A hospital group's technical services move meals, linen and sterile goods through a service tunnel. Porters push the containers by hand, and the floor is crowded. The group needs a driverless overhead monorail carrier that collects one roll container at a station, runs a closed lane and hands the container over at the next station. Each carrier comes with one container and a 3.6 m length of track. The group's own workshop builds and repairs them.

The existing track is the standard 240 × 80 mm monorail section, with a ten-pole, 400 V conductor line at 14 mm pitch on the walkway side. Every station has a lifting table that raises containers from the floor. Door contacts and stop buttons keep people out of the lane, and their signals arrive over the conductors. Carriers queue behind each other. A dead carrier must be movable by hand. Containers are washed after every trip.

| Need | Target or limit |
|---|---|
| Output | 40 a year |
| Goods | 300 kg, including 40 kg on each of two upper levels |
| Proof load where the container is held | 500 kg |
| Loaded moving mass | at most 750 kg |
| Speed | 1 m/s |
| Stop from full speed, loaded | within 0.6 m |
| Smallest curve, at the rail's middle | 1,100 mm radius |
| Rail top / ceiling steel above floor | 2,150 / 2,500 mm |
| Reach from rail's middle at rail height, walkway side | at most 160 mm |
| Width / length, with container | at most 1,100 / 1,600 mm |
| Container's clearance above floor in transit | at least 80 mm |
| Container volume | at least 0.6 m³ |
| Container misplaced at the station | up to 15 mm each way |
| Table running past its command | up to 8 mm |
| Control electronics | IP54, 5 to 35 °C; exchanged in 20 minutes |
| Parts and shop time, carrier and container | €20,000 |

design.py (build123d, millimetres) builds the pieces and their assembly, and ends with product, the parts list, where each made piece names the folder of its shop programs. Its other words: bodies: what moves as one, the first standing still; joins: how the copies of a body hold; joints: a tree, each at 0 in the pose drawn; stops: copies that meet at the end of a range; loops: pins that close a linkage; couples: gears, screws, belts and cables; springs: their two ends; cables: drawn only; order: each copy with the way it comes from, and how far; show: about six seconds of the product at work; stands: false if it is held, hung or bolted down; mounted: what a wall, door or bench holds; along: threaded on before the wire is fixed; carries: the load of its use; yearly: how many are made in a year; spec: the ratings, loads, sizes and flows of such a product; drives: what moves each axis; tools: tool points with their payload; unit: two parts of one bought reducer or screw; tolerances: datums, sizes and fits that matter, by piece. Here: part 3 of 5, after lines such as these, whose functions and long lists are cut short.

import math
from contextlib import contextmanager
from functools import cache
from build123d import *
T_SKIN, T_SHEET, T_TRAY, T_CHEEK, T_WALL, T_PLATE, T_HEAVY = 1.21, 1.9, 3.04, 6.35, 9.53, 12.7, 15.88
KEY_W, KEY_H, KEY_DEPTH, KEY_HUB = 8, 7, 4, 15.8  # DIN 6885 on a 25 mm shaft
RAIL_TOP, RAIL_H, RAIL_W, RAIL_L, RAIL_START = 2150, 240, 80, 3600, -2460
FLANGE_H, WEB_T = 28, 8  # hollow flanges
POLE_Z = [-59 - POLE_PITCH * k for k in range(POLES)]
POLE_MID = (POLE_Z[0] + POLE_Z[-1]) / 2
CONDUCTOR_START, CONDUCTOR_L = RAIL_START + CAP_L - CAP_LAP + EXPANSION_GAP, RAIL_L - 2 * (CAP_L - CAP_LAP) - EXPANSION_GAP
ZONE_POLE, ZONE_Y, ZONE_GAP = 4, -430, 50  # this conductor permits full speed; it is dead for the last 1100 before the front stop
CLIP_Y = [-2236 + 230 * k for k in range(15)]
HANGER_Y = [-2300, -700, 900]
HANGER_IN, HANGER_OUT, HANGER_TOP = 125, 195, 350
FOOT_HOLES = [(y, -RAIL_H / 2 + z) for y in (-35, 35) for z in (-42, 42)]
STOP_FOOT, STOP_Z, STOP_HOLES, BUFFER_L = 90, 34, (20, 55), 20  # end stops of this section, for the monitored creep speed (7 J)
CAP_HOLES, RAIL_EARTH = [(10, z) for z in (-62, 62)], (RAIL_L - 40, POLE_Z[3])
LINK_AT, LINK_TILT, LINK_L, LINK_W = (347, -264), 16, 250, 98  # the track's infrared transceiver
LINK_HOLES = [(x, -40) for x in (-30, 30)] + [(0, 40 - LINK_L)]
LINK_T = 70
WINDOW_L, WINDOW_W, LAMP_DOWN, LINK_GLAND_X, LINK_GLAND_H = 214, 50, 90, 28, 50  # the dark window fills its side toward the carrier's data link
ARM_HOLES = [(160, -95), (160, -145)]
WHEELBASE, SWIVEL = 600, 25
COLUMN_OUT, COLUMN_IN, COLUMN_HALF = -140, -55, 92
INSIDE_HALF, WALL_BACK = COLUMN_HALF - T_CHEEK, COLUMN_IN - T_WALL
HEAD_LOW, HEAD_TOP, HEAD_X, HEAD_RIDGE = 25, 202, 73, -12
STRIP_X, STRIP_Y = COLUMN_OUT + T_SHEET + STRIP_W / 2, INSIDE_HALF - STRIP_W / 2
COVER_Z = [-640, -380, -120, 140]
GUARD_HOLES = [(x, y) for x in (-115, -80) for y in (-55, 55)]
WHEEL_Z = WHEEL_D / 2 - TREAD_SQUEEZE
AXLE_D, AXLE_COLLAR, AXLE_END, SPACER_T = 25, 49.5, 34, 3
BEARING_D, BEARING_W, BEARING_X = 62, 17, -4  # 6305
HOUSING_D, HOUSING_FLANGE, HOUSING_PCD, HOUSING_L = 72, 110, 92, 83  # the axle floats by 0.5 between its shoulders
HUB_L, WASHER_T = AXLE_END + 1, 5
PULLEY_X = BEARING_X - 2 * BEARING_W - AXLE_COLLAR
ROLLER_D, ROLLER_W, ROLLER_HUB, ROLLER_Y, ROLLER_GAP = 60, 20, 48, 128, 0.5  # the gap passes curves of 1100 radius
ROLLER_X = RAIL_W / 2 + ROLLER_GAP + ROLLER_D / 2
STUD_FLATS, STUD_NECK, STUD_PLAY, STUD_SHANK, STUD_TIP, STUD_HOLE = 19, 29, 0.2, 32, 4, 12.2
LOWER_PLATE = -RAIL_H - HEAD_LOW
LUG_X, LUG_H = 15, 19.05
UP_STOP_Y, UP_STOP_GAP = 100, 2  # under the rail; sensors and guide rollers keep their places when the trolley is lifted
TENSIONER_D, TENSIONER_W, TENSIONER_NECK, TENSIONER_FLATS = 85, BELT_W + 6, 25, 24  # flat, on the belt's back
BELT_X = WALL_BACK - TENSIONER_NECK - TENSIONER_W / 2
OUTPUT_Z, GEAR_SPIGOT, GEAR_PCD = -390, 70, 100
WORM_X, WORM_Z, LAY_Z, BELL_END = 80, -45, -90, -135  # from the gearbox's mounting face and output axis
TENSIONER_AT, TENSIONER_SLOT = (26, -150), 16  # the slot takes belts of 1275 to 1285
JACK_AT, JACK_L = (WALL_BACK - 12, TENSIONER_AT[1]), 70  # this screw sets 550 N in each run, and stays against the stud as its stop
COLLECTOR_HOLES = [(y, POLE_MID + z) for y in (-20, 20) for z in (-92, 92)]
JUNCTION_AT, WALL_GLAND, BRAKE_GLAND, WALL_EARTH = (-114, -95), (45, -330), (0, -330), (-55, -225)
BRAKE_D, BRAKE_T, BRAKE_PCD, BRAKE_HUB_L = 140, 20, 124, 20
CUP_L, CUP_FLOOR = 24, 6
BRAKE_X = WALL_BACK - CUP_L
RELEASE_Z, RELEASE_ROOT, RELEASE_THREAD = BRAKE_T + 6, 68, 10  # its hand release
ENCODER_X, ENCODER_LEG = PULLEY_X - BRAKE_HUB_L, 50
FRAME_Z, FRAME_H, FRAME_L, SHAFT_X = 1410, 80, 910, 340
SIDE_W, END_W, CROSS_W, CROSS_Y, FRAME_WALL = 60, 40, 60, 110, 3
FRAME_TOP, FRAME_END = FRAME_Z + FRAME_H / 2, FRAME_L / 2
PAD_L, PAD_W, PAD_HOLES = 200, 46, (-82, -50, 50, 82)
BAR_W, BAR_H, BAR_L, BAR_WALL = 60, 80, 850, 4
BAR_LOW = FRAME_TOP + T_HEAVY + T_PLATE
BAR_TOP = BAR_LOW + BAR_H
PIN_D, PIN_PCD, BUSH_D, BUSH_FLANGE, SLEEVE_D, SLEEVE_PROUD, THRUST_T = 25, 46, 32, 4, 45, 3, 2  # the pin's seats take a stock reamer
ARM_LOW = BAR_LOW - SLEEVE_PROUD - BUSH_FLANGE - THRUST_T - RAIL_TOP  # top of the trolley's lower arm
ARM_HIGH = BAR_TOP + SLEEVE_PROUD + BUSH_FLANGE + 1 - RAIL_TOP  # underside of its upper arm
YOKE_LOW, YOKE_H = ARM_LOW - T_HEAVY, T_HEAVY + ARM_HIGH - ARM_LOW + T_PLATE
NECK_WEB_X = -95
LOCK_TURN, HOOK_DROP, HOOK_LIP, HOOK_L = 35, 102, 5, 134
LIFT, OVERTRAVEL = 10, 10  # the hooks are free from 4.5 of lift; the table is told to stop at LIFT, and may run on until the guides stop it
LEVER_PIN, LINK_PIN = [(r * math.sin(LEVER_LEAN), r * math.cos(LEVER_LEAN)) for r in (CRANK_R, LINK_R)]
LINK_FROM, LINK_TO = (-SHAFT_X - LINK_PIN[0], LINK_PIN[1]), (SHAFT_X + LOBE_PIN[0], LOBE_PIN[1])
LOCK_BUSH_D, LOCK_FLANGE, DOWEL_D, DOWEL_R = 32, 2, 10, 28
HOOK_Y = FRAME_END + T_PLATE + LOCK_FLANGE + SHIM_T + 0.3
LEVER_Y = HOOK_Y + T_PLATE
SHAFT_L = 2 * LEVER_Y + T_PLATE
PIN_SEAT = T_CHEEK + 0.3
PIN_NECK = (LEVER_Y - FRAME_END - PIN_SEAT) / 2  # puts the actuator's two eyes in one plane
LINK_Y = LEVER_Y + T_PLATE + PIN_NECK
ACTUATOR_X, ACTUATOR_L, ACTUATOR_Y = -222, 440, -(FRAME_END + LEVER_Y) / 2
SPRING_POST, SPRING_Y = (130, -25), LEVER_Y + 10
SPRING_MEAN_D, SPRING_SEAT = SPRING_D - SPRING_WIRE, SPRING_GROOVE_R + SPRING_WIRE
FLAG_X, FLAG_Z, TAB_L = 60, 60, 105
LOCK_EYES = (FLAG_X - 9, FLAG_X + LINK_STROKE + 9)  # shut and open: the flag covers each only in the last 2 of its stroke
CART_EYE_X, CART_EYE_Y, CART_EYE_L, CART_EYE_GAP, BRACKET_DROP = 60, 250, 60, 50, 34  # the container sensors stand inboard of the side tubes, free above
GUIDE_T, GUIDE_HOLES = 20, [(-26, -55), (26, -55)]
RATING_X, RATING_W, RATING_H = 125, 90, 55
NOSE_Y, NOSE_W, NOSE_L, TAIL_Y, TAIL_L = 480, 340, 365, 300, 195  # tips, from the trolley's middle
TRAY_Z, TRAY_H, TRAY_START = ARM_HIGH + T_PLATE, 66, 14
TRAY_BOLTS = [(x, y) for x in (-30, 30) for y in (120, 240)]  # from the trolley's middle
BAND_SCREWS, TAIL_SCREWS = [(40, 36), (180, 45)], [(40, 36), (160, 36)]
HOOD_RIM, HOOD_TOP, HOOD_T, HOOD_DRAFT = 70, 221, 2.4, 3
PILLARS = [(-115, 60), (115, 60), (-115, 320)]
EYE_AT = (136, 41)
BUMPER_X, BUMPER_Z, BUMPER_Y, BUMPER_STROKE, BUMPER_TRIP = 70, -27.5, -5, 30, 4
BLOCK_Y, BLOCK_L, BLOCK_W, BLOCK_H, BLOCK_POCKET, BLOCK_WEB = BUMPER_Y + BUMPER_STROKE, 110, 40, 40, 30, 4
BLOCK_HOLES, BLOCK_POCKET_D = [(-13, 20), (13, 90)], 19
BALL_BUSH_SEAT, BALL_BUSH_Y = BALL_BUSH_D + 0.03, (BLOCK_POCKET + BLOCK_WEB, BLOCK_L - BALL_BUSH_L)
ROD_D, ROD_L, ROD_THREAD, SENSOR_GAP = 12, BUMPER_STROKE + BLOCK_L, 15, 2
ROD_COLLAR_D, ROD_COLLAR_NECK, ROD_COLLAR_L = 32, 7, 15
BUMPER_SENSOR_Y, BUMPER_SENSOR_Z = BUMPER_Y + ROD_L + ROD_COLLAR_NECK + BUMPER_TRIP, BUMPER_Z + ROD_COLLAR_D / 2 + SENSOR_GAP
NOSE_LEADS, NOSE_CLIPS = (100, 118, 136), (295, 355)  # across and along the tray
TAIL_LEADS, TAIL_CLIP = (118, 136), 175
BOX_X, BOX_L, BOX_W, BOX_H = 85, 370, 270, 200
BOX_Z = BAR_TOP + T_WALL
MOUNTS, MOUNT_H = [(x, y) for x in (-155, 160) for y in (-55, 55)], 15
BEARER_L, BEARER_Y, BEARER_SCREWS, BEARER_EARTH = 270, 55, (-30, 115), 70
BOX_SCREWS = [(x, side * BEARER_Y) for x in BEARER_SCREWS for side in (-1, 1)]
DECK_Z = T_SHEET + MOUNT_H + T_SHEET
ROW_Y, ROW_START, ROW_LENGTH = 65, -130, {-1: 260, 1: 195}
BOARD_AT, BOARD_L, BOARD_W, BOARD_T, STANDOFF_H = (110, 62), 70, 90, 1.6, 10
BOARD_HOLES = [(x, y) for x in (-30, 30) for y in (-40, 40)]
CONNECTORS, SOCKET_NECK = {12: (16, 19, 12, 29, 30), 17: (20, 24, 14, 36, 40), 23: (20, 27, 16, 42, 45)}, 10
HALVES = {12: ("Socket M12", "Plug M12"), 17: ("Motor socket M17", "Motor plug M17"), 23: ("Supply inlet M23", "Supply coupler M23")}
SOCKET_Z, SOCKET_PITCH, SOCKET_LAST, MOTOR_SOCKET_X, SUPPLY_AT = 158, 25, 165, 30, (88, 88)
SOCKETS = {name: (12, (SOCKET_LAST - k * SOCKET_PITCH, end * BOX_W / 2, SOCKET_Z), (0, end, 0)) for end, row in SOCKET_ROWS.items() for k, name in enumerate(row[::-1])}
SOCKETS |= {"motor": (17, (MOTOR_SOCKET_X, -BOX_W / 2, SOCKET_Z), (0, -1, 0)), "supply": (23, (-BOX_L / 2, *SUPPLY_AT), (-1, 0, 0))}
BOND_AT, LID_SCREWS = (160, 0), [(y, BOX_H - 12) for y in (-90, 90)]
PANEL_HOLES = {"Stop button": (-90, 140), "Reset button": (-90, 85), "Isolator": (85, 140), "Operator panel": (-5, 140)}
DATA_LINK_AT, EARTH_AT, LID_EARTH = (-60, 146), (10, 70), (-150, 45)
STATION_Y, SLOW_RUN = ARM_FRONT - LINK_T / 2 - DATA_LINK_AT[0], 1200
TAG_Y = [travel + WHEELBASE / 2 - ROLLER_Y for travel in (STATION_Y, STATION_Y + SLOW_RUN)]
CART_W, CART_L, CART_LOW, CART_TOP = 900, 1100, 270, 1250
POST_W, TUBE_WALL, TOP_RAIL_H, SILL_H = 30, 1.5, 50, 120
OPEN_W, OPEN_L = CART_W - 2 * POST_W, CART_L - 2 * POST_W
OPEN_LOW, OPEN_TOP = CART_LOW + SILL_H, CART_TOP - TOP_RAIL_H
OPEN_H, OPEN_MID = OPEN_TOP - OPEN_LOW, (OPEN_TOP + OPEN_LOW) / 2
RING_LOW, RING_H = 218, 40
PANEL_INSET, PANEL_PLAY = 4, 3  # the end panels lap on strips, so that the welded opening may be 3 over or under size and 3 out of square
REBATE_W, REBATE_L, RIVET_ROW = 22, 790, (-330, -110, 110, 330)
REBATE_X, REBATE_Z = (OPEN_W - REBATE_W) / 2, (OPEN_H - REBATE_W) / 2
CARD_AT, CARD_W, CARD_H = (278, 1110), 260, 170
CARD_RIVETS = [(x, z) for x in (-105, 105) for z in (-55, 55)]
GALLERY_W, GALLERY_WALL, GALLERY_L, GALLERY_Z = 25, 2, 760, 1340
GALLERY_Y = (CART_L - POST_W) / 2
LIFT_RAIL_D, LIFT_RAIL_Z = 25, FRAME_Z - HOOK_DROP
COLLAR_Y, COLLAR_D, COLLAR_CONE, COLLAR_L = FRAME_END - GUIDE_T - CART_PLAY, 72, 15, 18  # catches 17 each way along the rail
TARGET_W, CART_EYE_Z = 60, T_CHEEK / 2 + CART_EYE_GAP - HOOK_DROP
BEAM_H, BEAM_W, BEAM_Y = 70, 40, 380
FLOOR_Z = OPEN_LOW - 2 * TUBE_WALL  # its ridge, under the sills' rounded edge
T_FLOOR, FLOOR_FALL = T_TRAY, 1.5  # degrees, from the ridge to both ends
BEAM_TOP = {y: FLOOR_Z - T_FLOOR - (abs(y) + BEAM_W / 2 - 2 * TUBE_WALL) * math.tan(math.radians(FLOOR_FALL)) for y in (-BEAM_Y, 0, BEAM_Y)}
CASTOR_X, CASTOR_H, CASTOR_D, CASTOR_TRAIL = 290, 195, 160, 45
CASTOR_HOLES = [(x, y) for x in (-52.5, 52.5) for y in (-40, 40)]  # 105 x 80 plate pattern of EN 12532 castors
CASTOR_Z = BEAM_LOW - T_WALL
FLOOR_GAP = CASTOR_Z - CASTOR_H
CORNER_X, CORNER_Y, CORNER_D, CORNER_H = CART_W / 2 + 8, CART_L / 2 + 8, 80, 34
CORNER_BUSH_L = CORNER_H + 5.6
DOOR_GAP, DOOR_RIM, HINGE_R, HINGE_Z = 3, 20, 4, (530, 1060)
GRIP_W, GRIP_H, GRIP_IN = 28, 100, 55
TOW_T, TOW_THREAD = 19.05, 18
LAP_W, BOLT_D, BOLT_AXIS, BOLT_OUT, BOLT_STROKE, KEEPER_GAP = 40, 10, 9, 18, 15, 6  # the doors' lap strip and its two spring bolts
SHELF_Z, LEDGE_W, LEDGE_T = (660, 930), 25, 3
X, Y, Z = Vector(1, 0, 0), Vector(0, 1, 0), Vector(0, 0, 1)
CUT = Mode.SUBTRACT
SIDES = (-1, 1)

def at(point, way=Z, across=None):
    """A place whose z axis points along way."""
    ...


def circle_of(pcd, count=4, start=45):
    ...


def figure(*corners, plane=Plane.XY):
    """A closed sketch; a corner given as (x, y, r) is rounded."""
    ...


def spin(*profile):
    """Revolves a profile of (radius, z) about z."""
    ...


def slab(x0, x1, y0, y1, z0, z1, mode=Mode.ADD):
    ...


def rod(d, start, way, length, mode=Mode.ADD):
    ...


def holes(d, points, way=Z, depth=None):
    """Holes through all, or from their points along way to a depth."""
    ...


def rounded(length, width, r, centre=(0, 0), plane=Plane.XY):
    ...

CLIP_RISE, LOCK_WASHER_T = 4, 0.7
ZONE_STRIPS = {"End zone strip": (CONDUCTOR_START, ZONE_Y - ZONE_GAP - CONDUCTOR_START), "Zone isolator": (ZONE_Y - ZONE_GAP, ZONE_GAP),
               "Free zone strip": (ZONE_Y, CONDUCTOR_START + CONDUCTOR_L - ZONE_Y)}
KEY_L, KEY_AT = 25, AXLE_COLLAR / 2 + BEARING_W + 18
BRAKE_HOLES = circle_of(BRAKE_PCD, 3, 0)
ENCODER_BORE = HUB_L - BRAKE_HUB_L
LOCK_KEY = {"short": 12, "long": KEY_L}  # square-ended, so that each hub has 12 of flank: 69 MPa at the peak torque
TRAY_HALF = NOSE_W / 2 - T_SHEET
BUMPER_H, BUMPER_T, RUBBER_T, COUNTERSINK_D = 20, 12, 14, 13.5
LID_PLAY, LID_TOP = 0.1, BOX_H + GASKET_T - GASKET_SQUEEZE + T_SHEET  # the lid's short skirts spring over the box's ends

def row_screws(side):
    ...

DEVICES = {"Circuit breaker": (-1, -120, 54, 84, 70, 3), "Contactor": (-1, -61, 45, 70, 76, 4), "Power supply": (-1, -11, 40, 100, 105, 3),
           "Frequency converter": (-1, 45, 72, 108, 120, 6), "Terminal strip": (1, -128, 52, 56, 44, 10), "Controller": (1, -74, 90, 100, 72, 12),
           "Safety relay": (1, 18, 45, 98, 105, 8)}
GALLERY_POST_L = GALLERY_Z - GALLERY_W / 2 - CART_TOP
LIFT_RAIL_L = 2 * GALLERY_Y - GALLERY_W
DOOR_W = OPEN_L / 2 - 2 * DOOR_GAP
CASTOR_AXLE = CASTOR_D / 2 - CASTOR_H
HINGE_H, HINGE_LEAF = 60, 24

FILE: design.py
@cache
def make_hinge_fixed():
    """About its pin; the leaves lie on x = HINGE_R, this one toward +y."""
    with BuildPart() as hinge:
        slab(0, HINGE_R, HINGE_R + 0.3, HINGE_LEAF, -HINGE_H / 2, HINGE_H / 2)
        for side in SIDES:
            rod(2 * HINGE_R - 0.2, (0, 0, side * 15), side * Z, 15)
            slab(0, HINGE_R - 0.1, 0, HINGE_LEAF, side * 15, side * HINGE_H / 2)
        rod(3.9, (0, 0, -15), Z, 30)
    return hinge.part


@cache
def make_hinge_moving():
    with BuildPart() as hinge:
        slab(0, HINGE_R, -HINGE_R - 0.3, -HINGE_LEAF, -HINGE_H / 2, HINGE_H / 2)
        rod(2 * HINGE_R - 0.2, (0, 0, -14.9), Z, 29.8)
        slab(0, HINGE_R - 0.1, 0, -HINGE_LEAF, -14.9, 14.9)
        Hole(2)
    return hinge.part


@cache
def make_door_stop():
    with BuildPart() as stop:
        slab(-30, 30, -25, 0, 0, T_CHEEK)
    return stop.part


@cache
def make_lap_strip():
    """On the front door's free edge; it stiffens that edge and holds the rear door shut over its whole height."""
    with BuildPart() as strip:
        extrude(rounded(LAP_W, OPEN_H - 2 * DOOR_GAP, 3), amount=T_TRAY, dir=Z)
    return strip.part


@cache
def make_bolt_keeper():
    """Its edge x = 0 is welded to the frame."""
    with BuildPart() as keeper:
        extrude(figure((0, -22), (26, -18, 8), (26, 18, 8), (0, 22)), amount=T_CHEEK, dir=Z)
        with BuildSketch(), Locations((T_TRAY + BOLT_AXIS, 0)):
            SlotOverall(BOLT_D + 7, BOLT_D + 1, rotation=90)
        extrude(amount=T_CHEEK, mode=CUT)
    return keeper.part


KNOB_Z = -27


@cache
def make_bolt_case():
    """It lies on x = 0, and the bolt shoots along z; the spring and the detent that holds it open are inside."""
    with BuildPart() as case:
        extrude(figure((0, -12), (2 * BOLT_AXIS, -12, 6), (2 * BOLT_AXIS, 12, 6), (0, 12)), amount=70, dir=-Z)
        holes(BOLT_D + 0.2, [(BOLT_AXIS, 0, 0)], -Z, 66)
        with BuildSketch(Plane.YZ.offset(BOLT_AXIS)), Locations((0, KNOB_Z - BOLT_STROKE / 2)):
            SlotCenterToCenter(BOLT_STROKE, 6.1, rotation=90)
        extrude(amount=BOLT_AXIS, mode=CUT)
    return case.part


@cache
def make_door_bolt():
    """About its own axis, shot."""
    with BuildPart() as bolt:
        spin((0, -48), (BOLT_D / 2, -48), (BOLT_D / 2, BOLT_OUT - 2.5), (BOLT_D / 2 - 1.5, BOLT_OUT), (0, BOLT_OUT))
        rod(6, (0, 0, KNOB_Z), X, BOLT_AXIS + 2)
        rod(16, (BOLT_AXIS + 2, 0, KNOB_Z), X, 7)
    return bolt.part


# ---------------------------------------------------------------- assembly, in the order of work

COPIES, BODIES, JOINS, JOINTS, SPRINGS = {}, {"track": []}, [], [], []
ORDER, ORIGIN = [[]], [Pos(0, 0, -FLOOR_GAP)]


def point_of(point):
    return [round(v, 3) for v in (ORIGIN[-1] * Pos(*point)).position]


def way_of(way, place=None):
    place = place or ORIGIN[-1]
    return [round(v, 4) + 0 for v in (place * Pos(*way)).position - place.position]


@contextmanager
def within(place):
    """What follows is placed from this origin."""
    ORIGIN.append(ORIGIN[-1] * place)
    yield
    ORIGIN.pop()


@contextmanager
def group(name, way=None, travel=100, **more):
    """What follows is built aside and then put in as one."""
    ORDER.append([])
    yield
    steps = ORDER.pop()
    ORDER[-1] += [{"group": name, "steps": steps}, {"put": ["@" + name], **({"from": way_of(way), "travel": travel} if way else {}), **more}]


@contextmanager
def unit(way=None, travel=100, **more):
    """The parts of one bought unit go in together."""
    ORDER.append([])
    yield
    names = [name for step in ORDER.pop() for name in step["put"]]
    ORDER[-1].append({"put": names, **({"from": way_of(way), "travel": travel} if way else {}), **more})


def put(piece, body, *places, way=None, back=False, travel=60, singly=False, **more):
    """Adds copies to a body. They come in from way, or else along their own z axis (back: from the other side)."""
    names, steps = [], {}
    for place in places:
        COPIES.setdefault(piece, []).append(ORIGIN[-1] * place)
        names.append(f"{piece}-{len(COPIES[piece])}")
        start = way_of(way) if way else way_of(-Z if back else Z, COPIES[piece][-1])
        step = {"put": [], **(more if "in_place" in more or "path" in more else {"from": start, "travel": travel, **more})}
        steps.setdefault(names[-1] if singly else tuple(start), step)["put"].append(names[-1])
    BODIES.setdefault(body, []).extend(names)
    ORDER[-1] += steps.values()
    return names


def join(kind, these, *others):
    """Joins each of these to each of the others."""
    JOINS.extend([a, b, kind] for a in these for named in others for b in named)


def pair(kind, these, those):
    JOINS.extend([a, b, kind] for a, b in zip(these, those))


def joint(name, kind, on, point, axis, moves=None, **more):
    JOINTS.append({"name": name, "type": kind, "on": on, "moves": moves or name, "at": point_of(point), "axis": way_of(axis), **more})


def facing(point, end):
    """A plate across the rail: its z axis points to that end, and its y axis up."""
    return at(point, end * Y, -end * X)


def fit_bearing(size, inner, outer, place, way):
    with unit(way, 60):
        return put(f"Bearing {size} inner ring", inner, place), put(f"Bearing {size} outer ring", outer, place)


def fit_sensor(piece, body, face, way, ahead, thick, d=12):
    """A barrel sensor in a sheet, whose near face lies behind the sensor's by that much. Nuts and sheet all pass over its face, none over its lead."""
    face = Vector(face)
    with group(f"{piece.lower()} {len(COPIES.get(piece, [])) + 1}", -way, ahead + thick + 5):
        put(piece, body, at(face, way))
        put(f"Sensor nut M{d}", body, at(face - way * (ahead + thick), -way), back=True, travel=ahead + thick + 7)
    put(f"Sensor nut M{d}", body, at(face - way * ahead, way), travel=ahead + 1)


def fit_roller(name, body, place, plate, kind="Roller", parts=("hub", "tread"), neck=STUD_NECK, width=ROLLER_W):
    """A roller on its stud, with the locknut behind a plate of that thickness."""
    with within(place):
        with group(name, Z, 45):
            with unit():
                hub, *_ = [put(f"{kind} {part}", name, Pos(0, 0, neck)) for part in parts]
            put(f"{kind} spacer", body, Pos(0, 0, neck + 8))
            for z, way in ((0, -Z), (width - 8, Z)):
                join("press", fit_bearing(6001, body, name, Pos(0, 0, neck + z), way)[1], hub)
            put(f"{kind} stud", body, Pos(), back=True, travel=2 * width)
            put("E-clip 9", body, Pos(0, 0, neck + width + STUD_PLAY), way=-X, travel=35)
        if plate < T_HEAVY:
            put("Washer M12", body, at((0, 0, -plate), -Z), travel=30)
            plate += 2.5
        put("Locknut M12", body, at((0, 0, -plate), -Z), travel=25)
        joint(name, "hinge", body, (0, 0, neck + width / 2), Z)


def fit_washered(screw, body, *places):
    """M6 screws that bear on plastic."""
    put("Washer M6", body, *places, travel=20)
    put(screw, body, *[place * Pos(0, 0, 1.6) for place in places])


def fit_earth(body, place):
    """The earth lead's ring terminal lies under this screw, on a masked spot."""
    put("Serrated washer", body, place, travel=20)
    put("Earth screw", body, place * Pos(0, 0, LOCK_WASHER_T), travel=20)


def fit_earth_stud(sheet, place):
    """Its head lies flush in the sheet's face at place; the lead's ring terminal goes under the nut."""
    join("press", put("Earth stud", "frame", place, back=True, travel=20), sheet)
    put("Washer M5", "frame", place * Pos(0, 0, T_SHEET), travel=20)
    put("Nut M5", "frame", place * Pos(0, 0, T_SHEET + 1), travel=20)


def fit_clips(body, onto, *places):
    join("glue", put("Cable clip", body, *places, travel=15), onto)


def fit_end_screw(body, point, way):
    put("End washer", body, at(point, way), travel=30)
    put("Hex bolt M10x25, thread lock", body, at(Vector(point) + way * WASHER_T, way), travel=40)


def weld_trolley(body, end):
    """All its seats are cut after the last seam; those of the swivel pin are drilled and reamed through both arms in one pass."""
    with group(body + " frame"):
        wall = put("Drive wall" if end < 0 else "Idler wall", body, at((WALL_BACK, 0, 0), X))
        with group(body + " yoke", -Z, 140):  # welded first, while the torch reaches both sides of its web
            web = put("Neck web", body, at((NECK_WEB_X, 0, 0), X))
            upper = put("Upper arm", body, Pos(0, 0, ARM_HIGH) if end < 0 else at((0, 0, TRAY_Z), -Z), way=Z)
            lower = put("Lower arm", body, Pos(0, 0, ARM_LOW), way=-Z)
        head = put("Head plate", body, Pos(0, 0, HEAD_TOP - T_SHEET), way=-X)
        inner = "Tensioner cheek" if end < 0 else "Junction cheek"
        cheeks = [put("Hanger cheek" if side == end else inner, body, Pos(0, side * (COLUMN_HALF - T_CHEEK / 2), 0), way=side * Y, travel=200)[0] for side in SIDES]
        strips = put("Cover strip", body, *[Pos(STRIP_X, side * STRIP_Y, 0) for side in SIDES], way=-X)
        plate = put("Roller plate", body, Pos(0, 0, LOWER_PLATE), way=X, travel=200)
        join("weld", put("Up-stop", body, *[Pos(0, side * UP_STOP_Y, LOWER_PLATE) for side in SIDES]), plate)
        ears = put("Roller ear", body, at((0, 0, HEAD_LOW + T_HEAVY), -Z), way=-Y) + put("Roller ear", body, Pos(0, 0, HEAD_LOW), way=Y)
        join("weld", cheeks, wall, upper, head, lower, plate)
        join("weld", wall, upper, plate)
        join("weld", web, cheeks, upper, lower)
        pair("weld", cheeks + cheeks, strips + ears)


def fit_wheel(body, wheel, braked):
    with within(Pos(0, 0, WHEEL_Z)):
        middle = BEARING_X - BEARING_W - AXLE_COLLAR / 2
        with group(wheel + " bearings", X, 220):
            put("Bearing housing", body, at((BEARING_X, 0, 0), -X))
            first = fit_bearing(6305, wheel, body, at((BEARING_X, 0, 0), -X), X)
            axle = put("Axle", wheel, at((middle, 0, 0), X, Z), way=-X, travel=140)
            second = fit_bearing(6305, wheel, body, at((PULLEY_X, 0, 0), X), -X)
            join("press", axle, first[0], second[0])
            put("Wheel spacer", wheel, at((BEARING_X, 0, 0), X))
            put("Key 8x7x25", wheel, *[Pos(middle + side * KEY_AT, 0, AXLE_D / 2 - KEY_DEPTH) for side in SIDES], travel=20)
        if braked:
            put("Brake cup", body, at((WALL_BACK, 0, 0), -X, Z), travel=90)
        length, seat = (25, WALL_BACK - CUP_FLOOR) if braked else (20, WALL_BACK)
        put(f"Cap screw M8x{length}, thread lock", body, *[at((seat, y, z), -X) for y, z in circle_of(HOUSING_PCD)], travel=90)
        with unit(X, 120):
            put("Wheel hub", wheel, at((0, 0, 0), X, Z))
            put("Wheel tread", wheel, at((0, 0, 0), X))
        fit_end_screw(wheel, (BEARING_X + HUB_L, 0, 0), X)
        joint(wheel, "hinge", body, (BEARING_X, 0, 0), X)


def fit_tray(piece, body, bumper, tip, screws):
    """A tray with the sprung bumper under it. The bumper trips at 60 N, wherever it is pushed."""
    with group(piece.lower(), -Y, 300):
        sheet = put(piece, body, Pos())
        join("press", put("Clinch nut M6", body, *[at((side * (TRAY_HALF - T_TRAY), y, z), -side * X) for side in SIDES for y, z in screws], travel=20), sheet)
        for side in SIDES:
            fit_sensor("Bumper sensor", body, (side * BUMPER_X, BUMPER_SENSOR_Y, BUMPER_SENSOR_Z), -Z, -BUMPER_SENSOR_Z, T_TRAY)
            with within(Pos(side * BUMPER_X, BLOCK_Y, 0)), group(f"{bumper} block {1 + (side > 0)}", -Z, 60):
                block = put("Bumper block", body, Pos())
                join("glue", put("Ball bush", body, *[at((0, y, BUMPER_Z), Y) for y in BALL_BUSH_Y], travel=BLOCK_L, singly=True), block)  # retaining compound
        put("Cap screw M6x16, thread lock", body, *[Pos(side * BUMPER_X + x, BLOCK_Y + y, T_TRAY) for side in SIDES for x, y in BLOCK_HOLES])
        seats = [(side * BUMPER_X, BUMPER_Y, BUMPER_Z) for side in SIDES]
        for name, (x, y, z) in zip(put("Bumper spring", body, *[at(seat, Y) for seat in seats], back=True, travel=70), seats):
            SPRINGS.append({"copy": name, "from": [bumper, point_of((x, y, z))], "to": [body, point_of((x, BLOCK_Y + BLOCK_POCKET, z))]})
        with group(bumper, -Y, 150):
            bar = put("Bumper bar", bumper, Pos(0, BUMPER_Y, BUMPER_Z))
            put("Bumper rod", bumper, *[at(seat, Y) for seat in seats])
            put("Countersunk screw M6x25, thread lock", bumper, *[at((x, y - BUMPER_T, z), -Y) for x, y, z in seats])
            join("glue", put("Bumper rubber", bumper, Pos(0, BUMPER_Y - BUMPER_T, BUMPER_Z), way=-Y), bar)
        put("Rod collar", bumper, *[at((x, y + ROD_L, z), Y) for x, y, z in seats], travel=30)
        put("Button screw M6x25, thread lock", bumper, *[at((x, y + ROD_L + ROD_COLLAR_L, z), Y) for x, y, z in seats], travel=30)
        joint(bumper, "slide", body, (seats[0][0], BLOCK_Y + BALL_BUSH_Y[1], BUMPER_Z), Y, range=[0, BUMPER_STROKE])
    put("Cap screw M8x16, thread lock", body, *[Pos(x, tip - y, T_TRAY) for x, y in TRAY_BOLTS], travel=30)
    return sheet


def fit_skirt(piece, body, screws):
    names = put(piece, body, Pos(), way=-Y, travel=400)
    put("Button screw M6x10, thread lock", body, *[at((side * NOSE_W / 2, y, z), side * X) for side in SIDES for y, z in screws], travel=20)
    return names


def fit_drive(body):
    with within(Pos(COLUMN_IN, 0, OUTPUT_Z)):
        worm, motor = at((WORM_X, 0, WORM_Z), -Y), at((WORM_X, BELL_END, WORM_Z), -Y)
        with unit(path=[[80, 0, 0], [0, 0, 20], [250, 0, 0]]):
            for piece in ("Gearbox case", "Gearbox cover", "Clutch lever"):
                put(piece, body, Pos())
            put("Gearbox bearing", body, *[at((x, 0, z), X) for x in (6, 132) for z in (0, LAY_Z)])
            put("Gearbox output", "gearbox output", at((0, 0, 0), X, Z))
            put("Gearbox layshaft", "layshaft", at((0, 0, LAY_Z), X))
            put("Gearbox worm", "motor rotor", worm)
            put("Brake magnet", body, worm)
            put("Motor housing", body, motor)
            put("Motor stator", body, motor)
            put("Motor rotor", "motor rotor", motor)
        joint("gearbox output", "hinge", body, (14, 0, 0), X)
        joint("layshaft", "hinge", body, (14, 0, LAY_Z), X)
        joint("motor rotor", "hinge", body, (WORM_X, -70, WORM_Z), Y)
    put("Cap screw M8x25, thread lock", body, *[at((WALL_BACK, y, OUTPUT_Z + z), -X) for y, z in circle_of(GEAR_PCD)], travel=90)
    put("Key 8x7x25", "gearbox output", Pos(PULLEY_X - 18, 0, OUTPUT_Z + AXLE_D / 2 - KEY_DEPTH), travel=20)
    for piece, wheel, z in (("Pulley", "drive wheel", WHEEL_Z), ("Plain pulley", "gearbox output", OUTPUT_Z)):
        put(piece, wheel, at((PULLEY_X, 0, z), -X, Z))
        fit_end_screw(wheel, (PULLEY_X - HUB_L, 0, z), -X)
    put("Toothed belt", body, Pos(BELT_X, 0, 0), in_place="wound")  # hung over the flanged pulley, then slid onto the plain one with 21 of slack
    # jacked along its slot and clamped; only its spin is a joint
    fit_roller("belt tensioner", body, at((WALL_BACK, *TENSIONER_AT), -X, Z), T_WALL, "Tensioner", ["roller"], TENSIONER_NECK, TENSIONER_W)
    with group("jack screw", Y, JACK_L):
        put("Hex bolt M8x70", body, at((JACK_AT[0], TENSIONER_AT[0] + TENSIONER_FLATS / 2 + JACK_L, JACK_AT[1]), Y))
        put("Nut M8", body, at((JACK_AT[0], COLUMN_HALF, JACK_AT[1]), Y), back=True, travel=JACK_L)


def fit_axle_brake(body, wheel):
    brake, encoder = at((BRAKE_X, 0, WHEEL_Z), -X, Z), at((ENCODER_X, 0, WHEEL_Z), -X, Z)
    with unit(-X, 90):
        put("Axle brake magnet", body, brake)
        put("Axle brake disc", wheel, at((PULLEY_X, 0, WHEEL_Z), -X, Z))
    put("Cap screw M6x30, thread lock", body, *[brake * Pos(x, y, BRAKE_T) for x, y in BRAKE_HOLES], travel=90)
    put("Release lever", body, brake * at((0, -RELEASE_ROOT, RELEASE_Z), -Y))
    with unit(-X, 90):
        put("Encoder body", body, encoder)
        put("Encoder hub", wheel, encoder)
    put("Hex bolt M10x25, thread lock", wheel, encoder * Pos(0, 0, ENCODER_BORE + WASHER_T), travel=40)
    put("Button screw M6x10, thread lock", body, brake * Pos(-ENCODER_LEG, 0, BRAKE_T + 3), travel=90)


def fit_collectors(body):
    poles = [Pos(0, 0, z) for z in POLE_Z] + [at((0, 0, POLE_Z[3]), -Z)]  # the fourth is the earth, with two shoes
    with unit(-X, 130):
        put("Collector base", body, Pos(0, 0, POLE_MID))
        put("Collector arm", body, *poles)
        put("Collector shoe", body, *poles)
    put("Button screw M6x12, thread lock", body, *[at((WALL_BACK - 5, y, z), -X) for y, z in COLLECTOR_HOLES], travel=90)
    fit_earth(body, at((WALL_BACK, *WALL_EARTH), -X))
    join("press", put("Cable bush", body, at((JUNCTION_AT[0] + 4, -INSIDE_HALF, JUNCTION_AT[1]), Y), path=[[0, 25, 0], [-120, 0, 0]]), ["Junction cheek-1"])
    put("Cable gland", body, *[at((COLUMN_IN, *gland), X) for gland in (WALL_GLAND, BRAKE_GLAND)], travel=20)
    with within(at((JUNCTION_AT[0], -COLUMN_HALF, JUNCTION_AT[1]), -Y)):
        put("Junction box", body, Pos())
        put("Cap screw M5x16, nylon patch", body, Pos(0, -32, 10), Pos(0, 32, 10))

def build_trolley(body, wheel, end):
    with within(Pos(0, end * WHEELBASE / 2, RAIL_TOP)):
        with group(body, -X, 420):
            weld_trolley(body, end)
            fit_wheel(body, wheel, braked=end > 0)
            for k, (a, b, (z, way)) in enumerate((a, b, c) for a in SIDES for b in SIDES for c in ((HEAD_LOW, -Z), (LOWER_PLATE, Z))):
                fit_roller(f"{body} roller {k + 1}", body, at((a * ROLLER_X, b * ROLLER_Y, z), way), T_HEAVY)
            put("Anti-drop lug", body, Pos(0, end * ROLLER_Y, HEAD_LOW), back=True, travel=30)
            put("Cap screw M8x30, thread lock", body, *[Pos(side * LUG_X, end * ROLLER_Y, HEAD_LOW + T_HEAVY) for side in SIDES])
            if end < 0:
                with within(Pos(0, -NOSE_Y, TRAY_Z)):
                    sheet = fit_tray("Nose tray", body, "front bumper", NOSE_Y, BAND_SCREWS)
                    fit_clips(body, sheet, *[at((x, y, T_TRAY), Z, Y) for x in NOSE_LEADS for y in NOSE_CLIPS])
                    fit_sensor("Distance sensor", body, (EYE_AT[0], 1, EYE_AT[1]), -Y, TRAY_START - 1, T_TRAY, 18)
                fit_drive(body)
                with within(Pos(0, -NOSE_Y, TRAY_Z)):
                    put("Hood pillar", body, *[Pos(x, y, T_TRAY) for x, y in PILLARS])
                    put("Button screw M6x12, thread lock", body, *[at((x, y, 0), -Z) for x, y in PILLARS])
                    put("Nose hood", body, Pos(), way=-Y, travel=400)
                    fit_washered("Button screw M6x12, nylon patch", body, *[Pos(x, y, HOOD_TOP) for x, y in PILLARS])
                    fit_skirt("Nose band", body, BAND_SCREWS)
            else:
                fit_axle_brake(body, wheel)
                fit_collectors(body)
                with within(Pos(0, TAIL_Y, TRAY_Z) * Rot(0, 0, 180)):
                    sheet = fit_tray("Tail tray", body, "rear bumper", TAIL_Y, TAIL_SCREWS)
                    fit_clips(body, sheet, *[at((-x, TAIL_CLIP, T_TRAY), Z, Y) for x in TAIL_LEADS])
                    housing = fit_skirt("Tail housing", body, TAIL_SCREWS)
                    join("glue", put("Reflector", body, at((-115, 0, EYE_AT[1]), -Y)), housing)  # faces the next carrier's distance sensor
            fit_sensor("Stop switch" if end < 0 else "Tag reader", body, (0, -end * ROLLER_Y, -RAIL_H - 8), Z, HEAD_LOW - 8, T_HEAVY, 18)
            put("Column cover", body, at((COLUMN_OUT, 0, 0), X), back=True)
            put("Button screw M6x12, thread lock", body, *[at((COLUMN_OUT, side * STRIP_Y, z), -X) for side in SIDES for z in COVER_Z], travel=20)
            put("Wheel guard", body, Pos(), travel=200)
            put("Button screw M6x8, thread lock", body, *[Pos(x, y, HEAD_TOP) for x, y in GUARD_HOLES], travel=20)
        put("Thrust washer", body, Pos(0, 0, ARM_LOW), way=X, travel=100)
        put("Swivel pin", body, Pos(0, 0, YOKE_LOW), back=True, travel=150)
        put("Cap screw M6x20, thread lock", body, *[at((x, y, YOKE_LOW - 6), -Z) for x, y in circle_of(PIN_PCD, 2, 0)], travel=30)
        put("Grease nipple", body, at((0, 0, YOKE_LOW - 6), -Z), travel=20)


def build_load_bar():
    with group("load bar"):
        bar = put("Load bar", "frame", at((0, 0, BAR_LOW + BAR_H / 2), -Y))
        sleeves = put("Swivel sleeve", "frame", *[Pos(0, end * WHEELBASE / 2, BAR_LOW - SLEEVE_PROUD) for end in SIDES], travel=100)
        pads = put("Load pad", "frame", *[Pos(0, end * CROSS_Y, BAR_LOW - T_PLATE) for end in SIDES], back=True)
        bearers = put("Box bearer", "frame", *[Pos(BOX_X, side * BEARER_Y, BAR_TOP) for side in SIDES])
        join("weld", bar, sleeves, pads, bearers)
    join("press", put("Load bar plug", "frame", *[facing((0, end * BAR_L / 2, BAR_LOW + BAR_H / 2), end) for end in SIDES], travel=20), bar)
    for z, way in ((BAR_TOP + SLEEVE_PROUD, Z), (BAR_LOW - SLEEVE_PROUD, -Z)):
        pair("press", put("Swivel bush", "frame", *[at((0, end * WHEELBASE / 2, z), way) for end in SIDES]), sleeves)


CORNERS = [(side, end) for side in SIDES for end in SIDES]
LOCKS = {-1: "left lock", 1: "right lock"}
LEAD_Z = 15  # the cables that run along the backs of the frame's tubes
CART_EYES = {side: (side * (SHAFT_X - CART_EYE_X), -side * CART_EYE_Y) for side in SIDES}


def build_gripping_frame():
    with within(Pos(0, 0, FRAME_Z)), group("gripping frame", -Z, 200):
        with group("frame weldment"):
            sides = put("Side tube", "frame", at((-SHAFT_X, 0, 0), -Y))
            crosses = put("Cross tube", "frame", *[at((0, end * CROSS_Y, 0), X) for end in SIDES])
            ends = put("End tube", "frame", *[at((0, end * (FRAME_END - END_W / 2), 0), X) for end in SIDES])
            sides += put("Side tube", "frame", at((SHAFT_X, 0, 0), -Y), way=X)
            join("weld", sides, crosses, ends)
            pair("weld", put("Frame pad", "frame", *[Pos(0, end * CROSS_Y, FRAME_H / 2) for end in SIDES]), crosses)
            plates = put("End plate", "frame", *[facing((side * SHAFT_X, end * FRAME_END, 0), end) for side, end in CORNERS])  # bored, and welded in pairs on a mandrel
            pair("weld", plates, [sides[side > 0] for side, end in CORNERS])
            join("weld", put("Actuator lug", "frame", facing((ACTUATOR_X, -FRAME_END, FRAME_H / 2), 1), way=Z), ends[:1])
            join("weld", put("Spring post", "frame", *[at((side * SPRING_POST[0], FRAME_END, SPRING_POST[1]), Y) for side in SIDES]), ends[1:])
            join("weld", put("Sensor tab", "frame", *[at((x, FRAME_END, FLAG_Z), Y) for x in LOCK_EYES]), ends[1:])
            pair("weld", put("Sensor bracket", "frame", *[at((*CART_EYES[side], 0), Z, side * X) for side in SIDES], back=True), sides)
        fit_clips("frame", ends[:1], *[at((x, END_W - FRAME_END, LEAD_Z), Y) for x in (-132, 30, 180)])
        join("glue", put("Rating plate", "frame", facing((RATING_X, -FRAME_END, 0), -1), travel=20), ends[:1])
        fit_clips("frame", crosses[1:], *[at((x, CROSS_Y + CROSS_W / 2, LEAD_Z), Y) for x in (-200, -30, 140)])
        for cross, x, end in zip(crosses, (CART_EYES[1][0], BOX_X + SOCKET_LAST), SIDES):
            fit_clips("frame", [cross], at((x, end * CROSS_Y, FRAME_H / 2), Z, Y))
        pair("press", put("Lock bush", "frame", *[facing((side * SHAFT_X, end * (FRAME_END + T_PLATE), 0), end) for side, end in CORNERS]), plates)
        pair("press", put("Stop dowel", "frame", *[facing((side * SHAFT_X, end * (FRAME_END + 2), DOWEL_R), end) for side, end in CORNERS]), plates)
        put("Centring guide", "frame", *[facing((side * SHAFT_X, end * FRAME_END, 0), -end) for side, end in CORNERS], way=-Z, travel=90)
        fit_washered("Cap screw M6x30, thread lock", "frame", *[at((side * SHAFT_X + x, end * (FRAME_END - GUIDE_T), z), -end * Y) for side, end in CORNERS for x, z in GUIDE_HOLES])
        for side, lock in LOCKS.items():
            put("Lock shaft", lock, at((side * SHAFT_X, side * LEVER_Y, 0), -side * Y, -Z), travel=SHAFT_L + 20)
            put("Shim", "frame", *[at((side * SHAFT_X, end * (FRAME_END + T_PLATE + LOCK_FLANGE), 0), end * Y) for end in SIDES], travel=40)
            for kind, y in (("short", side * (LEVER_Y - 0.1 - LOCK_KEY["short"] / 2)), ("long", -side * (LEVER_Y + T_PLATE - 0.1 - LOCK_KEY["long"] / 2))):
                put(f"Lock key 8x7x{LOCK_KEY[kind]}", lock, at((side * SHAFT_X, y, KEY_DEPTH - AXLE_D / 2), -Z, Y), travel=20)
            for end in SIDES:
                put("Lock hook", lock, facing((side * SHAFT_X, end * (HOOK_Y + T_PLATE / 2) + side * T_PLATE / 2, 0), -side), way=end * Y)
            # both shafts turn LOCK_TURN between their dowels; the ranges of what the linkage moves have a degree or two to spare
            joint(lock, "hinge", "frame", (side * SHAFT_X, 0, 0), -side * Y, range=[0, LOCK_TURN] if side > 0 else [-1, LOCK_TURN + 1], after={"handover": LIFT})
        eye = (ACTUATOR_X, ACTUATOR_Y, LEVER_PIN[1])
        put("Link pin", "frame", at((ACTUATOR_X, -FRAME_END, LEVER_PIN[1]), -Y))
        with unit(-Y, 80):
            put("Actuator body", "actuator", Pos(*eye))
            put("Actuator rod", "actuator rod", Pos(*eye))
        joint("actuator", "hinge", "frame", eye, Y, range=[-2, 2])
        joint("actuator rod", "slide", "actuator", eye, -X, range=[0, 40])
        put("E-clip 8", "frame", at((ACTUATOR_X, -FRAME_END - PIN_NECK - PIN_SEAT, LEVER_PIN[1]), -Y, -Z), way=Z, travel=30)
        for side, lock in LOCKS.items():
            with group(lock + " lever", -side * Y, 60):
                put("Lock lever", lock, facing((side * SHAFT_X, -side * LEVER_Y, 0), -side))
                (x, z), y = (LEVER_PIN, -LEVER_Y) if side > 0 else (LINK_PIN, LEVER_Y + T_PLATE)
                put("Link pin", lock, at((side * (SHAFT_X + x), y, z), Y))
            fit_end_screw(lock, (side * SHAFT_X, side * LEVER_Y, 0), side * Y)
            fit_end_screw(lock, (side * SHAFT_X, -side * (LEVER_Y + T_PLATE), 0), -side * Y)
            post, pin = Vector(side * SPRING_POST[0], SPRING_Y, SPRING_POST[1]), Vector(side * LINK_TO[0], SPRING_Y, LINK_TO[1])
            pull = (pin - post).normalized()
            put("Spring pin", lock, at((pin.X, LEVER_Y, pin.Z), Y, pull.cross(Y)))
            spring = put("Lock spring", "frame", at(post - pull * SPRING_SEAT, pull, pull.cross(Y)), way=Y)
            SPRINGS.append({"copy": spring[0], "from": ["frame", point_of(post - pull * SPRING_SEAT)], "to": [lock, point_of(pin + pull * SPRING_SEAT)]})
        put("E-clip 8", "right lock", at((SHAFT_X + LEVER_PIN[0], PIN_NECK + PIN_SEAT - LEVER_Y, LEVER_PIN[1]), Y, -Z), way=Z, travel=30)
        for x in LOCK_EYES:
            fit_sensor("Lock sensor", "frame", (x, LINK_Y - SENSOR_GAP, FLAG_Z), Y, LINK_Y - SENSOR_GAP - FRAME_END - T_CHEEK, T_CHEEK)
        for x, y in CART_EYES.values():
            fit_sensor("Container sensor", "frame", (x, y, CART_EYE_Z), -Z, -BRACKET_DROP - CART_EYE_Z, T_TRAY, 18)
        put("Lock link", "lock link", at((0, LINK_Y + T_CHEEK, 0), -Y), way=Y)
        joint("lock link", "hinge", "right lock", (LINK_TO[0], LINK_Y, LINK_TO[1]), Y, range=[-2, LOCK_TURN + 2])
        for lock, (x, z) in (("left lock", LINK_FROM), ("right lock", LINK_TO)):
            put("E-clip 8", lock, at((x, LINK_Y + PIN_SEAT, z), Y, Z), way=-Z, travel=30)
    bolts = [(x, end * CROSS_Y) for x in PAD_HOLES for end in SIDES]
    put("Washer M12", "frame", *[Pos(x, y, BAR_LOW) for x, y in bolts], travel=20)
    put("Hex bolt M12x30, thread lock", "frame", *[Pos(x, y, BAR_LOW + 2.5) for x, y in bolts], travel=40)


def build_control_box():
    """It is wired and serviced on the bench, and comes off as one after its plugs, its earth lead and four screws from below.
    The supply's coupler stays live when it is pulled, so it has the sleeves and the box has the pins."""
    with within(Pos(BOX_X, 0, BOX_Z)):
        lid_screws = [at((side * BOX_L / 2, y, z), side * X) for side in SIDES for y, z in LID_SCREWS]
        sockets = {size: [at(point, way, Z.cross(Vector(way))) for d, point, way in SOCKETS.values() if d == size] for size in CONNECTORS}
        with group("control box", path=[[0, 0, 40], [460, 0, 0]]):
            with group("box weldment"):
                box = put("Control box", "frame", Pos())
                ends = put("Box panel end", "frame", at((-BOX_L / 2, 0, 0), X), back=True) + put("Box link end", "frame", at((BOX_L / 2 - T_SHEET, 0, 0), X))
                join("weld", box, ends)
            nuts = put("Clinch nut M5", "frame", *[place * at((0, 0, -T_SHEET), -Z) for place in lid_screws], travel=20)
            pair("press", nuts, [end for end in ends for _ in LID_SCREWS])
            join("press", put("Clinch nut M6", "frame", *[Pos(x, y, T_SHEET) for x, y in BOX_SCREWS], travel=20), box)
            fit_earth_stud(box, at((*BOND_AT, T_SHEET), -Z))
            fit_earth_stud(ends[:1], at((-BOX_L / 2, *EARTH_AT), X))
            for size, places in sockets.items():
                put(HALVES[size][0], "frame", *places, travel=20)
                put(f"Socket nut M{CONNECTORS[size][0]}", "frame", *[place * at((0, 0, -T_SHEET), -Z) for place in places], travel=20)
            put("Rubber mount", "frame", *[Pos(x, y, T_SHEET) for x, y in MOUNTS], travel=220)
            put("Locknut M6", "frame", *[at((x, y, 0), -Z) for x, y in MOUNTS], travel=20)
            with group("electrical plate", Z, 220):
                plate = put("Electrical plate", "frame", Pos(0, 0, DECK_Z - T_SHEET))
                posts = [(BOARD_AT[0] + x, BOARD_AT[1] + y) for x, y in BOARD_HOLES]
                join("press", put("Board standoff", "frame", *[Pos(x, y, DECK_Z - T_SHEET) for x, y in posts], back=True, travel=20), plate)
                join("press", put("Clinch nut M4", "frame", *[at((x, y, DECK_Z - T_SHEET), -Z) for side in SIDES for x, y in row_screws(side)], travel=20), plate)
                for side in SIDES:
                    rail = put(f"Mounting rail {ROW_LENGTH[side]}", "frame", Pos(ROW_START, side * ROW_Y, DECK_Z))
                    put("Button screw M4x6, thread lock", "frame", *[Pos(x, y, DECK_Z + 1) for x, y in row_screws(side)], travel=20)
                    for name, (row, x, *_) in DEVICES.items():
                        if row == side:
                            join("snap", put(name, "frame", Pos(x, row * ROW_Y, DECK_Z), travel=20), rail)
                put("Lock board", "frame", Pos(*BOARD_AT, BOARD_Z))
                put("Cap screw M3x6, thread lock", "frame", *[Pos(x, y, BOARD_Z + BOARD_T) for x, y in posts], travel=20)
            put("Button screw M6x10, thread lock", "frame", *[Pos(x, y, DECK_Z) for x, y in MOUNTS], travel=200)
            for name, (y, z) in PANEL_HOLES.items():
                put(name, "frame", at((-BOX_L / 2, y, z), -X))
                put("Panel nut M22", "frame", at((T_SHEET - BOX_L / 2, y, z), X), travel=42)
            fit_sensor("Data link", "frame", (BOX_L / 2 + 12, *DATA_LINK_AT), X, 12, T_SHEET, 18)
            with group("lid", Z, 40):
                lid = put("Box lid", "frame", at((0, 0, LID_TOP), -Z))
                fit_earth_stud(lid, at((*LID_EARTH, LID_TOP), -Z))
                join("glue", put("Lid gasket", "frame", at((0, 0, LID_TOP - T_SHEET), -Z), travel=30), lid)
            put("Button screw M5x10, thread lock", "frame", *[place * Pos(0, 0, LID_PLAY + T_SHEET) for place in lid_screws], travel=20)
        put("Cap screw M6x16, thread lock", "frame", *[at((x, y, -T_WALL), -Z) for x, y in BOX_SCREWS], travel=30)
        fit_earth("frame", at((BEARER_EARTH, BEARER_Y, -T_WALL), -Z))
        for size, places in sockets.items():
            put(HALVES[size][1], "frame", *places, travel=15)


TRACK_LEAD_Z = -196  # the transceiver's cable, under the hangers' feet


def build_track():
    with within(Pos(0, 0, RAIL_TOP)):
        for k, y in enumerate(HANGER_Y):
            with within(Pos(0, y, 0)), group(f"rail hanger {k + 1}", X if k else None):
                hanger = put("Rail hanger", "track", Pos())
                join("weld", hanger, put("Hanger foot", "track", at((WEB_T / 2, 0, 0), X), back=True), put("Hanger head", "track", Pos(0, 0, HANGER_TOP - T_PLATE)))
            if not k:
                rail = put("Rail", "track", Pos(0, RAIL_START, 0), way=-X, travel=100)
            put("Button screw M8x20, thread lock", "track", *[at((-WEB_T / 2, y + dy, z), -X) for dy, z in FOOT_HOLES])
        fit_clips("track", rail, *[at((WEB_T / 2, y, TRACK_LEAD_Z), X) for y in range(-600, 1101, 425)])
        clips = put("Conductor clip", "track", *[Pos(0, y, POLE_MID) for y in CLIP_Y], way=-X)
        put("Button screw M5x10, thread lock", "track", *[at((-WEB_T / 2 - 3.5, y, POLE_MID), -X) for y in CLIP_Y])
        poles = [Pos(0, CONDUCTOR_START, z) for z in POLE_Z]
        with unit(Y, RAIL_L):
            sheaths = put("Conductor sheath", "track", *poles)
            put("Conductor strip", "track", *poles[:ZONE_POLE], *poles[ZONE_POLE + 1:])
            for piece, (start, _) in ZONE_STRIPS.items():
                put(piece, "track", Pos(0, start, POLE_Z[ZONE_POLE]))
        join("clamp", sheaths, clips[::7])
        join("glue", put("Track tag", "track", *[at((0, y, -RAIL_H), -Z) for y in TAG_Y]), rail)
        join("glue", put("Station magnet", "track", at((0, STATION_Y + ROLLER_Y - WHEELBASE / 2, -RAIL_H), -Z)), rail)


def finish_track():
    with within(Pos(0, 0, RAIL_TOP)):
        for place in (Pos(0, RAIL_START, 0), Pos(0, RAIL_START + RAIL_L, 0) * Rot(0, 0, 180)):
            with within(place):
                put("End stop", "track", Pos())
                put("Cap screw M8x25, thread lock", "track", *[Pos(0, y, T_WALL) for y in STOP_HOLES])
                put("Rubber buffer", "track", at((0, STOP_FOOT, STOP_Z), Y))
        for piece, place in (("Conductor end cap", Pos(0, RAIL_START, POLE_MID)), ("Feed terminal", at((0, RAIL_START + RAIL_L, POLE_MID), -Z))):
            with within(place):
                put(piece, "track", Pos(), way=-Y)
                put("Button screw M5x10, thread lock", "track", *[at((-WEB_T / 2 - 3.5, y, z), -X) for y, z in CAP_HOLES])
        fit_earth("track", at((WEB_T / 2, RAIL_START + RAIL_EARTH[0], RAIL_EARTH[1]), X))
        front = HANGER_Y[1] - T_PLATE / 2
        with group("transceiver", -Y, 100):
            put("Transceiver arm", "track", Pos(0, front, 0))
            with within(at((LINK_AT[0], front - T_CHEEK, LINK_AT[1]), -Y) * Rot(0, 0, LINK_TILT)):
                with unit(Z):
                    put("Transceiver", "track", Pos())
                    put("Transceiver window", "track", Pos())
                    put("Transceiver lamp", "track", at((-LINK_W / 2, -LAMP_DOWN, LINK_T / 2), -X))
                    put("Transceiver gland", "track", at((LINK_GLAND_X, 0, LINK_T / 2), Y, Z))
                    put("Transceiver plug", "track", at((0, -LINK_L, LINK_T / 2), -Y))
                put("Cap screw M6x16, thread lock", "track", *[at((x, y, -T_CHEEK), -Z) for x, y in LINK_HOLES])
        put("Cap screw M8x16, thread lock", "track", *[at((x, front - T_CHEEK, z), -Y) for x, z in ARM_HOLES])


DOORS = {-1: "front door", 1: "rear door"}
REBATES = [Pos(0, side * REBATE_Z, 0) for side in SIDES] + [at((side * REBATE_X, 0, 0), Z, Y) for side in SIDES]


def door_place(end):
    return at((-CART_W / 2, end * OPEN_L / 4, OPEN_MID), X, -end * Y)


def weld_container(cart):
    post_x, post_y, ring_z = (CART_W - POST_W) / 2, (CART_L - POST_W) / 2, RING_LOW + RING_H / 2
    sill_z, top_z = CART_LOW + SILL_H / 2, CART_TOP - TOP_RAIL_H / 2
    posts, strips, sills, ends = {}, {}, [], []
    for end in SIDES:
        if end > 0:
            sills = put("Side sill", cart, *[at((side * post_x, 0, sill_z), Y) for side in SIDES])
        for side in SIDES:
            if (side, end) == (1, -1):
                ends += put("End sill", cart, at((0, -post_y, sill_z), X))
            posts[side, end] = put("Corner post", cart, Pos(side * post_x, end * post_y, (CART_TOP + RING_LOW) / 2) * Rot(0, 0, 90 + side * 90), way=side * X)
    ends += put("End sill", cart, at((0, post_y, sill_z), X), way=Y)
    beams = put("Floor beam", cart, *[at((0, y, top - BEAM_H / 2), X) for y, top in BEAM_TOP.items()], way=-Z, travel=150)
    join("weld", beams, sills)
    pair("weld", put("Castor plate", cart, *[Pos(side * CASTOR_X, end * BEAM_Y, CASTOR_Z) for side, end in CORNERS], back=True), [beams[end + 1] for side, end in CORNERS])
    join("weld", put("Floor sheet", cart, Pos(0, 0, FLOOR_Z - T_FLOOR) * Rot(FLOOR_FALL, 0, 0), way=Z, travel=900), beams, sills, ends)
    ledges = {end: put("Shelf ledge", cart, *[at((0, end * OPEN_L / 2, z - LEDGE_T), -end * X, -end * Y) for z in SHELF_Z], way=-end * Y) for end in SIDES}
    top_ends = put("Top end rail", cart, *[at((0, end * post_y, top_z), X) for end in SIDES], way=Z)
    top_sides = put("Top side rail", cart, *[at((side * post_x, 0, top_z), Y) for side in SIDES], way=Z)
    for k, end in enumerate(SIDES):
        with within(facing((0, end * (CART_L / 2 - PANEL_INSET - T_SHEET), OPEN_MID), -end)):
            strips[end] = put("Rebate strip", cart, *REBATES, back=True)
        pair("weld", strips[end], [ends[k], top_ends[k], *posts[-end, end], *posts[end, end]])
    join("weld", put("Side wall", cart, at((CART_W / 2, 0, OPEN_MID), -X), back=True), sills[1:], top_sides[1:], posts[1, -1], posts[1, 1])
    join("weld", put("Roof sheet", cart, at((0, 0, CART_TOP), -Z), back=True), top_ends, top_sides)
    legs = put("Gallery post", cart, *[Pos(side * SHAFT_X, end * GALLERY_Y, CART_TOP + GALLERY_POST_L / 2) for side, end in CORNERS])
    lifting = []
    for side in SIDES:
        with within(Pos(side * SHAFT_X, 0, LIFT_RAIL_Z)), group(f"lifting rail {1 + (side > 0)}", Z):
            lifting += put("Lifting rail", cart, at((0, -LIFT_RAIL_L / 2, 0), Y))
            join("weld", put("Locating collar", cart, *[at((0, end * COLLAR_Y, 0), -end * Y) for end in SIDES], back=True, travel=120), lifting[-1:])
            join("weld", put("Sensor target", cart, at((0, -side * CART_EYE_Y, 0), Z, -side * X), way=-side * X), lifting[-1:])
    bars = put("Gallery bar", cart, *[at((0, end * GALLERY_Y, GALLERY_Z), X) for end in SIDES], way=Z)
    ring_sides = [put("Ring side", cart, at((side * (post_x + POST_W), 0, ring_z), Y, side * X), way=side * X)[0] for side in SIDES]
    ring_ends = [put("Ring end", cart, at((0, end * (post_y + POST_W), ring_z), X, end * Y), way=end * Y)[0] for end in SIDES]
    join("weld", ring_sides, ring_ends)
    pair("weld", put("Tow plate", cart, *[Pos(0, end * (post_y + POST_W), RING_LOW) for end in SIDES], back=True), ring_ends)
    for k, (side, end) in enumerate(CORNERS):
        a, b = side > 0, end > 0
        join("weld", posts[side, end], [sills[a], ends[b], top_sides[a], top_ends[b], ring_sides[a], ring_ends[b]], ledges[end])
        join("weld", [legs[k]], [top_ends[b], lifting[a], bars[b]])
        corner = Pos(side * CORNER_X, end * CORNER_Y, RING_LOW) * Rot(0, 0, math.degrees(math.atan2(end, side)) - 45)
        join("weld", put("Corner plate", cart, corner, back=True), [ring_sides[a], ring_ends[b]])
    join("weld", put("Door stop", cart, at((DOOR_RIM - CART_W / 2, 0, OPEN_TOP), X), way=-Z, travel=20), top_sides[:1])
    bolts = {"top bolt": at((-CART_W / 2, 0, OPEN_TOP), Z, -X), "bottom bolt": at((-CART_W / 2, 0, OPEN_LOW), -Z, -X)}
    pair("weld", put("Bolt keeper", cart, *[place * Pos(0, 0, KEEPER_GAP) for place in bolts.values()], way=-X), [top_sides[0], sills[0]])
    leaves, drawn = {}, {bolt: BOLT_STROKE for bolt in bolts}
    for end, door in DOORS.items():
        leaves[end] = put("Door", door, door_place(end), back=True)
        pins = [at((-CART_W / 2 - HINGE_R, end * OPEN_L / 2, z), end * Z) for z in HINGE_Z]
        with unit(-X):
            join("weld", put("Hinge fixed leaf", cart, *pins), posts[-1, end])
            join("weld", put("Hinge moving leaf", door, *pins), leaves[end])
        joint(door, "hinge", cart, pins[0].position, -end * Z, range=[0, 180], after=drawn | ({DOORS[-1]: 180} if end > 0 else {}))
    strip = put("Lap strip", DOORS[-1], at((-CART_W / 2, 0, OPEN_MID), -X))
    join("weld", strip, leaves[-1])
    for k, (bolt, place) in enumerate(bolts.items(), 1):
        with within(place * Pos(T_TRAY, 0, -DOOR_GAP)):
            with unit(-Z, 30):
                join("weld", put("Bolt case", DOORS[-1], Pos()), strip)
                put("Door bolt", bolt, Pos(BOLT_AXIS, 0, 0))
            joint(bolt, "slide", DOORS[-1], (BOLT_AXIS, 0, KNOB_Z), -Z, range=[0, BOLT_STROKE], holds_by=[f"Bolt case-{k}", f"Door bolt-{k}"])
    return posts, strips, ledges, bars


def build_container():
    cart, face = "container", CART_L / 2 - PANEL_INSET
    with group(cart, -Z, 120):
        with group("container weldment"):
            posts, strips, ledges, bars = weld_container(cart)
        for side, end in CORNERS:
            join("press", put("Post plug", cart, Pos(side * (CART_W - POST_W) / 2, end * GALLERY_Y, CART_TOP), travel=20), posts[side, end])
            join("press", put("Gallery plug", cart, at((side * GALLERY_L / 2, end * GALLERY_Y, GALLERY_Z), side * X), travel=20), [bars[end > 0]])
        for k, (end, door) in enumerate(DOORS.items(), 1):
            join("snap", put("Door grip", door, door_place(end) * Pos(DOOR_W / 2 - GRIP_IN, 0, 0), back=True, travel=25), [f"Door-{k}"])
        for k, shelf in enumerate(put("Shelf", cart, *[Pos(0, 0, z) for z in SHELF_Z], path=[[0, 0, LEDGE_W], [0, -CART_L, 0]])):
            join("rests", [shelf], [ledges[end][k] for end in SIDES])
        for end in SIDES:
            with within(facing((0, end * face, OPEN_MID), -end)):
                panel = put("End panel", cart, Pos(), back=True)
                for strip, place in zip(strips[end], REBATES):
                    rivets = put("Panel rivet", cart, *[place * at((x, 0, 0), -Z) for x in RIVET_ROW], travel=20)
                    join("stake", rivets, panel, [strip])  # blind rivets, pulled from outside
            with within(facing((-end * CARD_AT[0], end * face, CARD_AT[1]), end)):
                put("Card holder", cart, Pos())
                put("Card rivet", cart, *[Pos(x, y, T_SKIN) for x, y in CARD_RIVETS], travel=20)  # held up through the doorway
        put("Tow pin", cart, *[Pos(0, end * (CART_L + POST_W) / 2, RING_LOW - TOW_T) for end in SIDES], back=True)
        for k, (side, end) in enumerate(CORNERS, 1):
            with within(Pos(side * CORNER_X, end * CORNER_Y, RING_LOW - T_PLATE)):
                put("Corner roller", f"corner roller {k}", Pos(0, 0, -0.3), back=True)
                put("Corner bush", cart, Pos(), back=True)
                put("Hex bolt M10x50, thread lock", cart, at((0, 0, -CORNER_BUSH_L), -Z))
                joint(f"corner roller {k}", "hinge", cart, (0, 0, -CORNER_H / 2), Z)
            with within(Pos(side * CASTOR_X, end * BEAM_Y, CASTOR_Z)):
                with unit(-Z):
                    put("Castor head", cart, Pos())
                    put("Castor fork", f"castor {k}", Pos())
                    put("Castor wheel", f"castor wheel {k}", at((0, CASTOR_TRAIL, CASTOR_AXLE), X))
                put("Hex bolt M8x12, thread lock", cart, *[at((x, y, -4), -Z) for x, y in CASTOR_HOLES], travel=30)
                joint(f"castor {k}", "hinge", cart, (0, 0, -18), Z)
                joint(f"castor wheel {k}", "hinge", f"castor {k}", (0, CASTOR_TRAIL, CASTOR_AXLE), X)


BOARD_Z = DECK_Z - T_SHEET + STANDOFF_H
